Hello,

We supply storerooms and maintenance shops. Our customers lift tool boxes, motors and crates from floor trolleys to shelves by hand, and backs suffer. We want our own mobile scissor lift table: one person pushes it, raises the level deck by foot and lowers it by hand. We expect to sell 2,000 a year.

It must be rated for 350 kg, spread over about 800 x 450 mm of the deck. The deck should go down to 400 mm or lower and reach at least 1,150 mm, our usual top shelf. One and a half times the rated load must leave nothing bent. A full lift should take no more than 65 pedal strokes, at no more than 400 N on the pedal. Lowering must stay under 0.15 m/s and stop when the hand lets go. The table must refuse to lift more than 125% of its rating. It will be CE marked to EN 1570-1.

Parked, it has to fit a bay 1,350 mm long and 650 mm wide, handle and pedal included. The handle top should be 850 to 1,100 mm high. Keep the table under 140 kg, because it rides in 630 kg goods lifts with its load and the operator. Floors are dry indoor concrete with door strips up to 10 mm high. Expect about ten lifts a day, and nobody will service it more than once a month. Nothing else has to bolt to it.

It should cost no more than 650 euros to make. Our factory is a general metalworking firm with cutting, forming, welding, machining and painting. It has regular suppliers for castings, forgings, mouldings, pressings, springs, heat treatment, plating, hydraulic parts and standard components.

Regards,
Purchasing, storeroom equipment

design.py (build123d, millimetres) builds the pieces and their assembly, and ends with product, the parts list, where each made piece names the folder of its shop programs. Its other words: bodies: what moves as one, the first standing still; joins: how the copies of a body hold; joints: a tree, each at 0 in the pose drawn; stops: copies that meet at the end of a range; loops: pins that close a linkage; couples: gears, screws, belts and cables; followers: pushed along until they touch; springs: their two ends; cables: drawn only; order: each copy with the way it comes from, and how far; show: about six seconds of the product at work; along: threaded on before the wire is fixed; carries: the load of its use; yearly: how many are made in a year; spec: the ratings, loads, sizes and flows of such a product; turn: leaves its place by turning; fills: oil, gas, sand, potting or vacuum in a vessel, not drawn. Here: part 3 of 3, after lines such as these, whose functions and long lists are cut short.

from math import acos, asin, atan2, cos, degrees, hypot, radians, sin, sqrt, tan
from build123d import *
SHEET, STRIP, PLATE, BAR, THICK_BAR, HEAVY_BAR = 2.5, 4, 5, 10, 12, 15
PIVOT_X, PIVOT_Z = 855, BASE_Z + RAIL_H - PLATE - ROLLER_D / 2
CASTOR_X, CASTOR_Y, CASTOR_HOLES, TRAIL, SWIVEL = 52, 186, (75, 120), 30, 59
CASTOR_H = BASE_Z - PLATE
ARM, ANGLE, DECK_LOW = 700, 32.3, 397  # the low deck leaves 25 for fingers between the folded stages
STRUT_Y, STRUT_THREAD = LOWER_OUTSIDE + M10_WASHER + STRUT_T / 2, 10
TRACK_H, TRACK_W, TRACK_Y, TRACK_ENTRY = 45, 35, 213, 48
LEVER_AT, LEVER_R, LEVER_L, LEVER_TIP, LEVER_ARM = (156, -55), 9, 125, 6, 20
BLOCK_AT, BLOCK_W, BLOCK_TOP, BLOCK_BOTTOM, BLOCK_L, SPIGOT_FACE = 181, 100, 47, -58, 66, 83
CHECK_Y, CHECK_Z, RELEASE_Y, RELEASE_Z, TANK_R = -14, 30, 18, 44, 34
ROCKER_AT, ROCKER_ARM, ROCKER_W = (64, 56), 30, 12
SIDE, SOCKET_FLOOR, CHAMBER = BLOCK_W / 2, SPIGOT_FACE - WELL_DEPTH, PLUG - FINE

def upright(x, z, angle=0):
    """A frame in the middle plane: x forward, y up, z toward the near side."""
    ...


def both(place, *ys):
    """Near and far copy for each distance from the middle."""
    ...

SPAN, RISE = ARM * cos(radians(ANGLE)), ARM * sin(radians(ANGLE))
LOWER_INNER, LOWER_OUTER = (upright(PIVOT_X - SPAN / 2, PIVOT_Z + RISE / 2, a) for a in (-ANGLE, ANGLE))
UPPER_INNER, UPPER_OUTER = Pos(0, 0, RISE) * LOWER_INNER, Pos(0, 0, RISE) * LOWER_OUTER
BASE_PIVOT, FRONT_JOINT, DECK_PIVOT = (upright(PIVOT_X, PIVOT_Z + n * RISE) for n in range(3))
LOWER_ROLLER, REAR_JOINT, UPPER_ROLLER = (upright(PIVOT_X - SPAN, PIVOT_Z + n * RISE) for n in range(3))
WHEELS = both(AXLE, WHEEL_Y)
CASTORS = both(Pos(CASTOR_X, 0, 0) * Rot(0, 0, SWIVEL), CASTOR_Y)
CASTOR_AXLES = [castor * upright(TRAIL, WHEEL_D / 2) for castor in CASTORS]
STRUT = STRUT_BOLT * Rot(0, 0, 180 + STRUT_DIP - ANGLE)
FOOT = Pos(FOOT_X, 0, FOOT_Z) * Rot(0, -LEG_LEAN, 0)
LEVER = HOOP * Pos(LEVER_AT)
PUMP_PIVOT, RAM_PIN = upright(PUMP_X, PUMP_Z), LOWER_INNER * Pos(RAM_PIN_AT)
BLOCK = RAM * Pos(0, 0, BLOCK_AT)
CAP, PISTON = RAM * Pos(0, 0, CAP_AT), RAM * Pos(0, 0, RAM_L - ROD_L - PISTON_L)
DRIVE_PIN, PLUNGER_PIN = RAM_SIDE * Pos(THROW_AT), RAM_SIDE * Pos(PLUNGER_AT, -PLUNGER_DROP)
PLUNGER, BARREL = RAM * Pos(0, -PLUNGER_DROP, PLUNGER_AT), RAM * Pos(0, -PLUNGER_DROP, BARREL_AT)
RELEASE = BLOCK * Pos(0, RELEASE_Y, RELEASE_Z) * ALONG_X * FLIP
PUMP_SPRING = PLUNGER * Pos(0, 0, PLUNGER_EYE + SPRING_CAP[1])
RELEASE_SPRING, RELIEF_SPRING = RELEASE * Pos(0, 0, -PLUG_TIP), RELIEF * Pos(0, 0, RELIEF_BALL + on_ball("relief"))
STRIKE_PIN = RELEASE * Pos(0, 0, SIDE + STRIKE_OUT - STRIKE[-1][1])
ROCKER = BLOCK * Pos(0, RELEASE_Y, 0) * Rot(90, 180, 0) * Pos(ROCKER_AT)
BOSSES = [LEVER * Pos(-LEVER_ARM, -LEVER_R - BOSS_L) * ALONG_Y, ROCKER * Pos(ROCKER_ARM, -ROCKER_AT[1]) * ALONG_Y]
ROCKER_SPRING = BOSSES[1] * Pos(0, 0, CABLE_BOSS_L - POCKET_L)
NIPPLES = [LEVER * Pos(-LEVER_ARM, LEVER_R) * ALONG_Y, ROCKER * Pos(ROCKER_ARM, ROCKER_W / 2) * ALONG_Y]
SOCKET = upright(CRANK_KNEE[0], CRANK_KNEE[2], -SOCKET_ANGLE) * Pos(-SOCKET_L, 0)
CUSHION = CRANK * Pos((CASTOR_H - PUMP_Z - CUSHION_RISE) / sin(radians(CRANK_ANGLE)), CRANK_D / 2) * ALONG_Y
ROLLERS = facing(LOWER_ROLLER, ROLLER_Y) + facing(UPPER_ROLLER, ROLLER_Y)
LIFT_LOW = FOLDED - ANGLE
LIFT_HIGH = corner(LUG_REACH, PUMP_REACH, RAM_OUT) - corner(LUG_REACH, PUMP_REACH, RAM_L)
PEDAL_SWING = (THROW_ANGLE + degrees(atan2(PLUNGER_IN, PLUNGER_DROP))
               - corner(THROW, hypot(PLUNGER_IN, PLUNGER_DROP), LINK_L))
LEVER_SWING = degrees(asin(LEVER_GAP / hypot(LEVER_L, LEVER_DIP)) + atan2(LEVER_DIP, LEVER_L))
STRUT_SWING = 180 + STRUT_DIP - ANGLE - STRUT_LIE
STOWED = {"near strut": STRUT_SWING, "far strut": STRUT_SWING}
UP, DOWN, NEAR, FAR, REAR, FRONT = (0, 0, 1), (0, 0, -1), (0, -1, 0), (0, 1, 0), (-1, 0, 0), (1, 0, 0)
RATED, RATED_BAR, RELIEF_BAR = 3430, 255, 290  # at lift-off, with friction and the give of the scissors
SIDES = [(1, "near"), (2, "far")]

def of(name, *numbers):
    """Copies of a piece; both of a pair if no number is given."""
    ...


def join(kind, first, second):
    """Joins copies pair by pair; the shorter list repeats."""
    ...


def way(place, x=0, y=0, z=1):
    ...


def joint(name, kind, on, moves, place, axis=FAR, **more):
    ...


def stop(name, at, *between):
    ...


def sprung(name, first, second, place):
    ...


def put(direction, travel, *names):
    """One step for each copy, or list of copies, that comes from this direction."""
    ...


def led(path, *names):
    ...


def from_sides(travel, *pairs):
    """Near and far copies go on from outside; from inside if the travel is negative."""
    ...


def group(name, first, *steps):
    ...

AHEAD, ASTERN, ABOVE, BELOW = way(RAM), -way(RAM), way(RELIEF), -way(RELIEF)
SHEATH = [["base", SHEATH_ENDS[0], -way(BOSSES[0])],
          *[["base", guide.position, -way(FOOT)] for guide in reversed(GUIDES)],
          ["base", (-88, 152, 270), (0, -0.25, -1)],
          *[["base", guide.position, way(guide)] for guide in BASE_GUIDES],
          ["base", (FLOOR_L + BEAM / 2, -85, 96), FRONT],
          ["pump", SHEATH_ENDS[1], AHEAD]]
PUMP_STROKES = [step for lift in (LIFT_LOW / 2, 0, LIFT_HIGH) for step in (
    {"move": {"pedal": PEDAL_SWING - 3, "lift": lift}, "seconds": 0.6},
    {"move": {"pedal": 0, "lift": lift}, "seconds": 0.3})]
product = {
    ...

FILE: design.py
    "joins": [
        # MIG fillet welds
        *[weld for first, second in [
            (of("Rail"), ["Rear bar-1"]), (of("Rail"), ["Front bar-1"]), (of("Rail"), ["Floor plate-1"]),
            (of("Rail"), ["Pump beam-1"]), (of("Rail"), ["Front beam-1"]), (of("Skirt"), of("Rail")),
            (of("Skirt"), ["Pump beam-1"]), (["Floor plate-1"], ["Rear bar-1", "Pump beam-1"]),
            (of("Pump lug"), ["Pump beam-1"]), (of("Pivot lug", 1, 2, 3, 4), ["Front beam-1"]),
            (of("Pivot lug", 1, 2, 3, 4), ["Front bar-1"]),
            (of("Outer fork plate") + of("Inner fork plate"), ["Front beam-1"]),
            (of("Toe guard"), of("Outer fork plate") + of("Inner fork plate")), (of("Handle bracket"), ["Rear bar-1"]),
            (of("Base cable guide"), ["Floor plate-1"]),
            (of("Lower inner arm") + of("Ram lug"), ["Ram tube-1"]), (of("Lower inner arm"), ["Cross tube-1"]),
            (of("Lower inner arm") + of("Centre boss"), ["Bridge plate-1"]),
            (of("Centre boss") + of("Doubler") + of("Stop peg"), of("Lower inner arm")),
            (of("Lower outer arm") + of("Stub brace"), ["Cross plate-1"]),
            (of("Roller stub") + of("Stub brace"), of("Lower outer arm")), (of("Roller stub"), of("Stub brace")),
            (of("Upper inner arm"), of("Cross tube", 2, 2, 3, 3)), (of("Upper inner arm"), ["Roller shaft-1"]),
            (of("Deck track") + ["Middle rib-1", "Deck rib-1"] + of("Deck lug", 1, 2, 3, 4), ["Deck-1"]),
            (of("Deck track"), ["Middle rib-1"]), (of("Deck lug", 1, 2, 3, 4), ["Deck rib-1"]),
            (of("Handle foot") + of("Cable guide") + ["Lever boss-1", "Panel-1"], ["Handle-1"]),
            (of("Lever cheek"), ["Lever boss-1"]), (of("Rocker cheek"), ["Cable boss-1"]),
            (of("Side bar") + of("Rocker cheek"), ["Valve block-1"]),
            (of("Crank cheek"), ["Crank tube-1"]), (of("Crank cheek"), ["Crank hub-1"])]
          for weld in join("weld", first, second)],
        # Bushes, slotted pins and wipers are sold oversize, and drawn as fitted
        *join("press", of("Large bush", *range(1, 13)),
              of("Ram lug") + of("Centre boss", 1, 2, 1, 2) + of("Cross tube", 1, 1, 2, 2, 3, 3)),
        *join("press", of("Long bush", 1, 2, 3, 4), of("Doubler") + of("Crank hub", 1, 1)),
        *join("press", of("Roller bush", 1, 2, 3, 4), of("Roller", 1, 2, 3, 4)),
        *join("press", of("Short bush") + of("Centre shaft", 1, 1), of("Upper outer arm")),
        *join("press", of("Roll pin") + of("Centre pin"), of("Lower outer arm")),
        *join("press", of("Short roll pin", 1, 1, 2, 2), of("Lever cheek") + of("Rocker cheek")),
        *join("snap", of("Circlip", *range(1, 12)),
              of("Roller stub") + of("Roller shaft", 1, 1) + of("Pivot pin") + of("Deck pin") + ["Pump pin-1"]
              + of("Centre shaft", 1, 1)),
        *join("snap", of("Large circlip", 1, 2, 3), [*of("Centre pin"), "Ram pin-1"]),
        *join("snap", of("E-clip", 1, 2, 3, 4), [*of("Axle pin"), "Drive pin-1", "Plunger pin-1"]),
        *join("snap", ["Cushion-1", "Filler plug-1"], ["Crank tube-1", "Tank shell-1"]),
        *join("press", ["Pedal grip-1", "Rod wiper-1", "Plunger wiper-1"],
              ["Pedal bar-1", "Cylinder cap-1", "Pump barrel-1"]),
    ],
    "joints": [
        joint("lift", "hinge", "base", "lower inner", BASE_PIVOT, range=[LIFT_LOW, LIFT_HIGH],
              holds_by="load", after=STOWED),
        joint("lower cross", "hinge", "lower inner", "lower outer", LOWER_OUTER),
        joint("rear shaft", "hinge", "lower inner", "upper outer", REAR_JOINT),
        joint("front shaft", "hinge", "lower outer", "upper inner", FRONT_JOINT),
        joint("deck hinge", "hinge", "upper outer", "deck", DECK_PIVOT),
        *[joint(f"roller {n}", "hinge", "lower outer" if n < 3 else "upper inner", f"roller {n}", place)
          for n, place in enumerate(ROLLERS, 1)],
        *[joint(name, "hinge", "lower outer", name, place, range=[0, STRUT_SWING])
          for name, place in zip(STOWED, both(STRUT, STRUT_Y))],
        joint("pump swing", "hinge", "base", "pump", PUMP_PIVOT),
        joint("ram", "slide", "pump", "rod", PISTON, AHEAD),
        # The pump tilts with the lift, which takes up to 3 degrees off this swing
        joint("pedal", "hinge", "base", "pedal", PUMP_PIVOT, NEAR, range=[0, PEDAL_SWING]),
        joint("link", "hinge", "pedal", "links", DRIVE_PIN),
        joint("plunger", "slide", "pump", "plunger", BARREL, AHEAD),
        joint("lever", "hinge", "base", "lever", LEVER, -way(LEVER), range=[0, LEVER_SWING]),
        joint("rocker", "hinge", "pump", "rocker", ROCKER, -way(ROCKER)),
        joint("strike", "slide", "pump", "strike pin", STRIKE_PIN, FAR, range=[0, 3.5]),
        joint("release", "slide", "pump", "release ball", RELEASE, FAR, range=[0, 3.5]),
        *[hinge for (n, side), wheel, castor, axle in zip(SIDES, WHEELS, CASTORS, CASTOR_AXLES) for hinge in (
            joint(f"{side} wheel", "hinge", "base", f"{side} wheel", wheel),
            joint(f"{side} swivel", "hinge", "base", f"{side} castor", castor * Pos(0, 0, CASTOR_H), UP),
            joint(f"{side} castor wheel", "hinge", f"{side} castor", f"{side} castor wheel", axle, way(axle)),
            joint(f"{side} brake", "hinge", f"{side} castor", f"{side} brake", axle, way(axle), range=[0, 15],
                  holds_by=[f"Castor brake-{n}", f"Castor fork-{n}"]))],
    ],
    "loops": [
        # Rollers 2 and 4 run in their tracks as 1 and 3 do
        {"between": ["base", "roller 1"], "type": "slot", "at": LOWER_ROLLER.position, "axis": FAR, "along": FRONT},
        {"between": ["upper outer", "upper inner"], "at": UPPER_INNER.position, "axis": FAR},
        {"between": ["deck", "roller 3"], "type": "slot", "at": UPPER_ROLLER.position, "axis": FAR, "along": FRONT},
        {"between": ["rod", "lower inner"], "at": RAM_PIN.position, "axis": FAR},
        {"between": ["links", "plunger"], "at": PLUNGER_PIN.position, "axis": FAR},
    ],
    "couples": [{"follows": "rocker", "drive": "lever", "ratio": LEVER_ARM / ROCKER_ARM, "cable": True}],
    "followers": [{"joint": "strike", "between": ["Strike pin-1", "Rocker-1"], "toward": -1},
                  {"joint": "release", "between": ["Release ball-1", "Strike pin-1"], "toward": -1}],
    "stops": [
        *[stop("lift", LIFT_LOW, f"Stop peg-{n}", f"Upper inner arm-{n}") for n in (1, 2)],
        stop("lift", LIFT_HIGH, "Piston-1", "Cylinder cap-1"),
        stop("pedal", 0, "Cushion-1", "Floor plate-1"), stop("pedal", PEDAL_SWING, "Spring cap-1", "Pump barrel-1"),
        stop("lever", 0, "Release lever-1", "Lever boss-1"), stop("lever", LEVER_SWING, "Release lever-1", "Handle-1"),
        # Swung out, the struts lie on the floor plate; they butt on the rear bar when the empty deck sinks
        *[stop(f"{side} strut", 0, f"Safety strut-{n}", "Floor plate-1") for n, side in SIDES],
        *[stop(f"{side} strut", STRUT_SWING, f"Safety strut-{n}", f"Roll pin-{n}") for n, side in SIDES],
    ],
    "springs": [sprung("pump", "plunger", "pump", PUMP_SPRING),
                sprung("release", "pump", "release ball", RELEASE_SPRING),
                sprung("rocker", "pump", "rocker", ROCKER_SPRING)],
    "cables": [
        {"d": 6, "finish": "black rubber", "through": SHEATH},
        {"d": 2, "finish": "steel",
         "through": [["lever", NIPPLES[0].position, -way(BOSSES[0])], *SHEATH, ["rocker", NIPPLES[1].position, AHEAD]]},
    ],
    "order": [
        # Each weldment is reamed and coated before loose pieces go on, and the pump is filled and bled
        # Base weldment
        {"put": ["Pump beam-1"]}, *put(REAR, 60, "Floor plate-1"), *put(UP, 60, of("Rail")),
        *put(DOWN, 60, "Front beam-1"),
        *from_sides(30, of("Skirt")), *put(REAR, 60, "Rear bar-1", of("Handle bracket")),
        *put(FRONT, 60, "Front bar-1"),
        *put(UP, 90, of("Pivot lug"), of("Pivot lug", 3, 4)), *put(FRONT, 80, of("Pump lug")),
        *put(FRONT, 80, of("Inner fork plate")), *from_sides(30, of("Outer fork plate")),
        *put(DOWN, 19, of("Toe guard"), of("Base cable guide")),
        # Hydraulic unit and crank
        group("rod", "Piston rod-1", *put(ASTERN, 70, "Piston-1", "Piston back-up-1", "Piston seal-1")),
        group("cylinder", "Cylinder-1", *put(ASTERN, 20, "Cylinder back-up-1", "Cylinder O-ring-1")),
        group("cap", "Cylinder cap-1", *put(ASTERN, 20, "Tank O-ring-2"),
              *put(AHEAD, 30, "Rod O-ring-1", "Rod wiper-1")),
        group("crank", "Crank hub-1", *put(REAR, 40, "Crank tube-1"),
              *from_sides(40, of("Crank cheek"), of("Long bush", 3, 4)),
              *put(way(CUSHION), 20, "Cushion-1")),
        group("pump", "Valve block-1", *put(ASTERN, 30, of("Side bar")),
              *put(NEAR, 40, of("Rocker cheek"), "Cable boss-1"),
              *put(NEAR, 80, "Inlet ball-1", "Inlet spring-1", "Outlet ball-1", "Outlet spring-1", "Sealing washer-1",
                   "Screw plug-1"),
              *put(FAR, 80, "Release ball-1", "Release spring-1", of("Sealing washer", 2, 3), of("Screw plug", 2, 3)),
              *put(BELOW, 30, "Sealing washer-4", "Screw plug-4"),
              *put(ABOVE, 40, "Relief ball-1", "Relief spring-1", "Relief screw-1", "Sealing washer-5",
                   "Relief cover-1"),
              group("strike pin", "Strike pin-1", *put(NEAR, 30, "Strike pin O-ring-1", "Strike pin O-ring-2")),
              *put(NEAR, 100, "@strike pin"), *put(AHEAD, 30, "Rocker spring-1"), *put(AHEAD, 60, "Rocker-1"),
              *put(ABOVE, 50, "Short roll pin-2"),
              *put(ASTERN, 30, "Washer M8-20", "Adjuster nut-2", "Cable adjuster-2"),
              *put(AHEAD, 250, "Descent valve-1", "Tank O-ring-1", "@cylinder", "@rod"),
              *put(AHEAD, 400, "Tank shell-1", "@cap"), *put(ABOVE, 20, "Filler plug-1"),
              *put(ASTERN, 220, "Barrel washer-1", "Pump barrel-1", "Plunger seal-1", "Plunger back-up-1",
                   "Plunger wiper-1", "Pump spring-1", "Spring cap-1", "Plunger-1"),
              *put(BELOW, 40, of("Link")), *put(FAR, 60, "Plunger pin-1"), *put(ASTERN, 20, "E-clip-4"),
              *put(ASTERN, 80, "Link spacer-1", "@crank"), *put(FAR, 60, "Drive pin-1"), *put(ASTERN, 20, "E-clip-3")),
        *put(DOWN, 300, "@pump"), *put(FAR, 150, "Pump pin-1"), *put(NEAR, 20, "Circlip-9"),
        # Wheels
        *[step for n in (1, 2)
          for step in put(DOWN, 130, [f"{name}-{n}" for name in ("Wheel sleeve", "Wheel centre", "Tyre")],
                          [f"Castor {name}-{n}" for name in ("plate", "fork", "wheel", "tyre", "brake")])],
        *from_sides(70, of("Axle pin")), *put(REAR, 20, of("E-clip")),
        *put(UP, 40, of("Washer M8", *range(1, 9)), of("Castor bolt", *range(1, 9))),
        *[step for n, hole in enumerate(2 * list(GridLocations(*CASTOR_HOLES, 2, 2)), 1)
          for step in led([(0, 0, -16), hole.position, (0, 0, -30)], f"Washer M8-{n + 8}", f"Lock nut M8-{n}")],
        # Lower scissor: the outer frame is lowered in askew and swung square, which enters its rollers in the rails
        *[group(f"roller {n}", f"Roller-{n}", *put(NEAR, 30, f"Roller bush-{n}")) for n in (1, 2, 3, 4)],
        group("lower outer", "Cross plate-1", *put(REAR, 30, of("Stub brace")),
              *from_sides(60, of("Lower outer arm"), of("Roller stub"), of("Roll pin"), ["@roller 1", "@roller 2"],
                          of("Circlip"))),
        {"put": ["@lower outer"], "turn": {"at": LOWER_ROLLER.position, "axis": UP, "angle": 38}, "from": UP,
         "travel": 300},
        group("lower inner", "Ram tube-1",
              *from_sides(90, of("Ram lug"), of("Lower inner arm"), of("Doubler"), of("Centre boss")),
              *put(NEAR, 280, "Cross tube-1"), *put(way(LOWER_INNER, 0, 1, 0), 60, "Bridge plate-1", of("Stop peg")),
              *from_sides(80, of("Long bush"), *[of("Large bush", n, n + 1) for n in (1, 3, 5, 7)])),
        # The inner frame is stood between its lugs and swung down over the rod
        {"put": ["@lower inner"], "turn": {"at": BASE_PIVOT.position, "axis": FAR, "angle": 90 - ANGLE}, "from": UP,
         "travel": 300},
        *from_sides(-65, of("Pivot pin")), *from_sides(15, of("Circlip", 5, 6)),
        *from_sides(100, of("Centre pin")), *from_sides(-15, of("Large circlip")),
        *put(FAR, 90, "Ram pin-1"), *put(NEAR, 15, "Large circlip-3"), *put(AHEAD, 20, "Rod screw-1"),
        *from_sides(40, of("Washer M10")), *put(UP, 100, of("Safety strut")), *from_sides(40, of("Strut bolt")),
        *from_sides(-20, of("Lock nut M10")),
        # Upper scissor
        group("upper scissor", "Upper inner arm-1",
              *put(FAR, 140, of("Cross tube", 2, 3), "Roller shaft-1", "Upper inner arm-2"),
              *from_sides(40, of("Large bush", 9, 10), of("Large bush", 11, 12), ["@roller 3", "@roller 4"],
                          of("Circlip", 3, 4)),
              *put(NEAR, 280, "Centre shaft-1"),
              *from_sides(30, of("Upper outer arm"), of("Short bush"), of("Circlip", 10, 11))),
        *put(UP, 100, "@upper scissor"), *put(NEAR, 350, "Front shaft-1", "Rear shaft-1"),
        *from_sides(50, of("Washer M16"), of("Washer M16", 3, 4), of("Lock nut M16"), of("Lock nut M16", 3, 4)),
        # Deck: it is set on the rollers at its rear end and drawn back, then its front swings down onto the arms
        group("deck", "Deck-1", *put(DOWN, 60, of("Deck track"), "Middle rib-1", "Deck rib-1", of("Deck lug"),
                                     of("Deck lug", 3, 4))),
        {"put": ["@deck"], "turn": {"at": UPPER_ROLLER.position, "axis": NEAR, "angle": 10},
         "path": [way(upright(0, 0, 10), PIVOT_X - SPAN - SHEET - TRACK_ENTRY / 2, 0, 0),
                  way(upright(0, 0, 10), 0, 150, 0)]},
        *led([(0, 40, 0), (0, 0, -80)], "Deck pin-1"), *led([(0, -40, 0), (0, 0, -80)], "Deck pin-2"),
        *led([(0, -10, 0), (0, 0, -80)], "Circlip-7"), *led([(0, 10, 0), (0, 0, -80)], "Circlip-8"),
        # Handle, pedal bar and cable
        group("handle", "Handle-1", *put(-way(FOOT), 30, of("Handle foot")),
              *put(NEAR, 40, of("Cable guide"), "Lever boss-1"), *put(FRONT, 30, "Panel-1"),
              *put(-way(LEVER), 30, "Lever cheek-1"), *put(way(LEVER), 30, "Lever cheek-2"),
              *put(NEAR, 60, "Release lever-1"), *put(way(LEVER), 30, "Short roll pin-1"),
              *put(-way(BOSSES[0]), 30, "Washer M8-19", "Adjuster nut-1", "Cable adjuster-1")),
        *put(way(FOOT), 40, "@handle"), *put(-way(FOOT), 40, of("Washer M12"), of("Spring washer"), of("Handle bolt")),
        group("pedal bar", "Pedal bar-1", *put(FAR, 110, "Pedal grip-1")),
        *put(way(SOCKET, -1, 0, 0), 60, "@pedal bar"),
        *from_sides(20, of("Washer M8", 17, 18)), *put(NEAR, 50, "Pedal bolt-1"), *put(FAR, 20, "Lock nut M8-9"),
        *put(way(BOSSES[0]), 10, "Cable nipple-1"), *put(AHEAD, 10, "Cable nipple-2"),
    ],
    "show": [{"move": STOWED, "seconds": 0.8}, {"move": {"lever": LEVER_SWING}, "seconds": 0.3},
             {"move": {"lift": LIFT_LOW, "pedal": 0}, "seconds": 1.4}, {"move": {"lever": 0}, "seconds": 0.3},
             *PUMP_STROKES],
    "carries": [{"on": ["Deck-1"], "newtons": RATED}],  # spread over 80% of the deck or more
    "fills": [{"in": "Tank shell-1", "of": "mineral oil", "litres": 0.35}],  # by measure, to leave air in the tank
    "spec": {
        "size": [1231, None, 975], "grams": 124700,
        "mates": [],  # nothing from outside fits on the table
        "loads": [{"on": "Deck-1", "newtons": RATED, "way": DOWN}, {"joint": "pedal", "newtons": 390},
                  {"in": "Cylinder-1", "bar": RELIEF_BAR}, {"in": "Pump barrel-1", "bar": RELIEF_BAR}],
        "work": [{"drive": "pedal", "by": "foot", "out": "plunger", "travel": 19, "newtons": 5100},
                 {"drive": "lever", "by": "hand", "out": "release", "travel": 2, "newtons": 320}],
        "flows": [{"of": "oil", "bar": RATED_BAR, "in": (BLOCK * Pos(0, 0, SOCKET_FLOOR + 30)).position,
                   "out": (BLOCK * Pos(0, -TANK_R - 2, SPIGOT_FACE + 20)).position,
                   "open": {"lever": LEVER_SWING}, "shut": {"lever": 0}, "bore": 1}],
    },
}
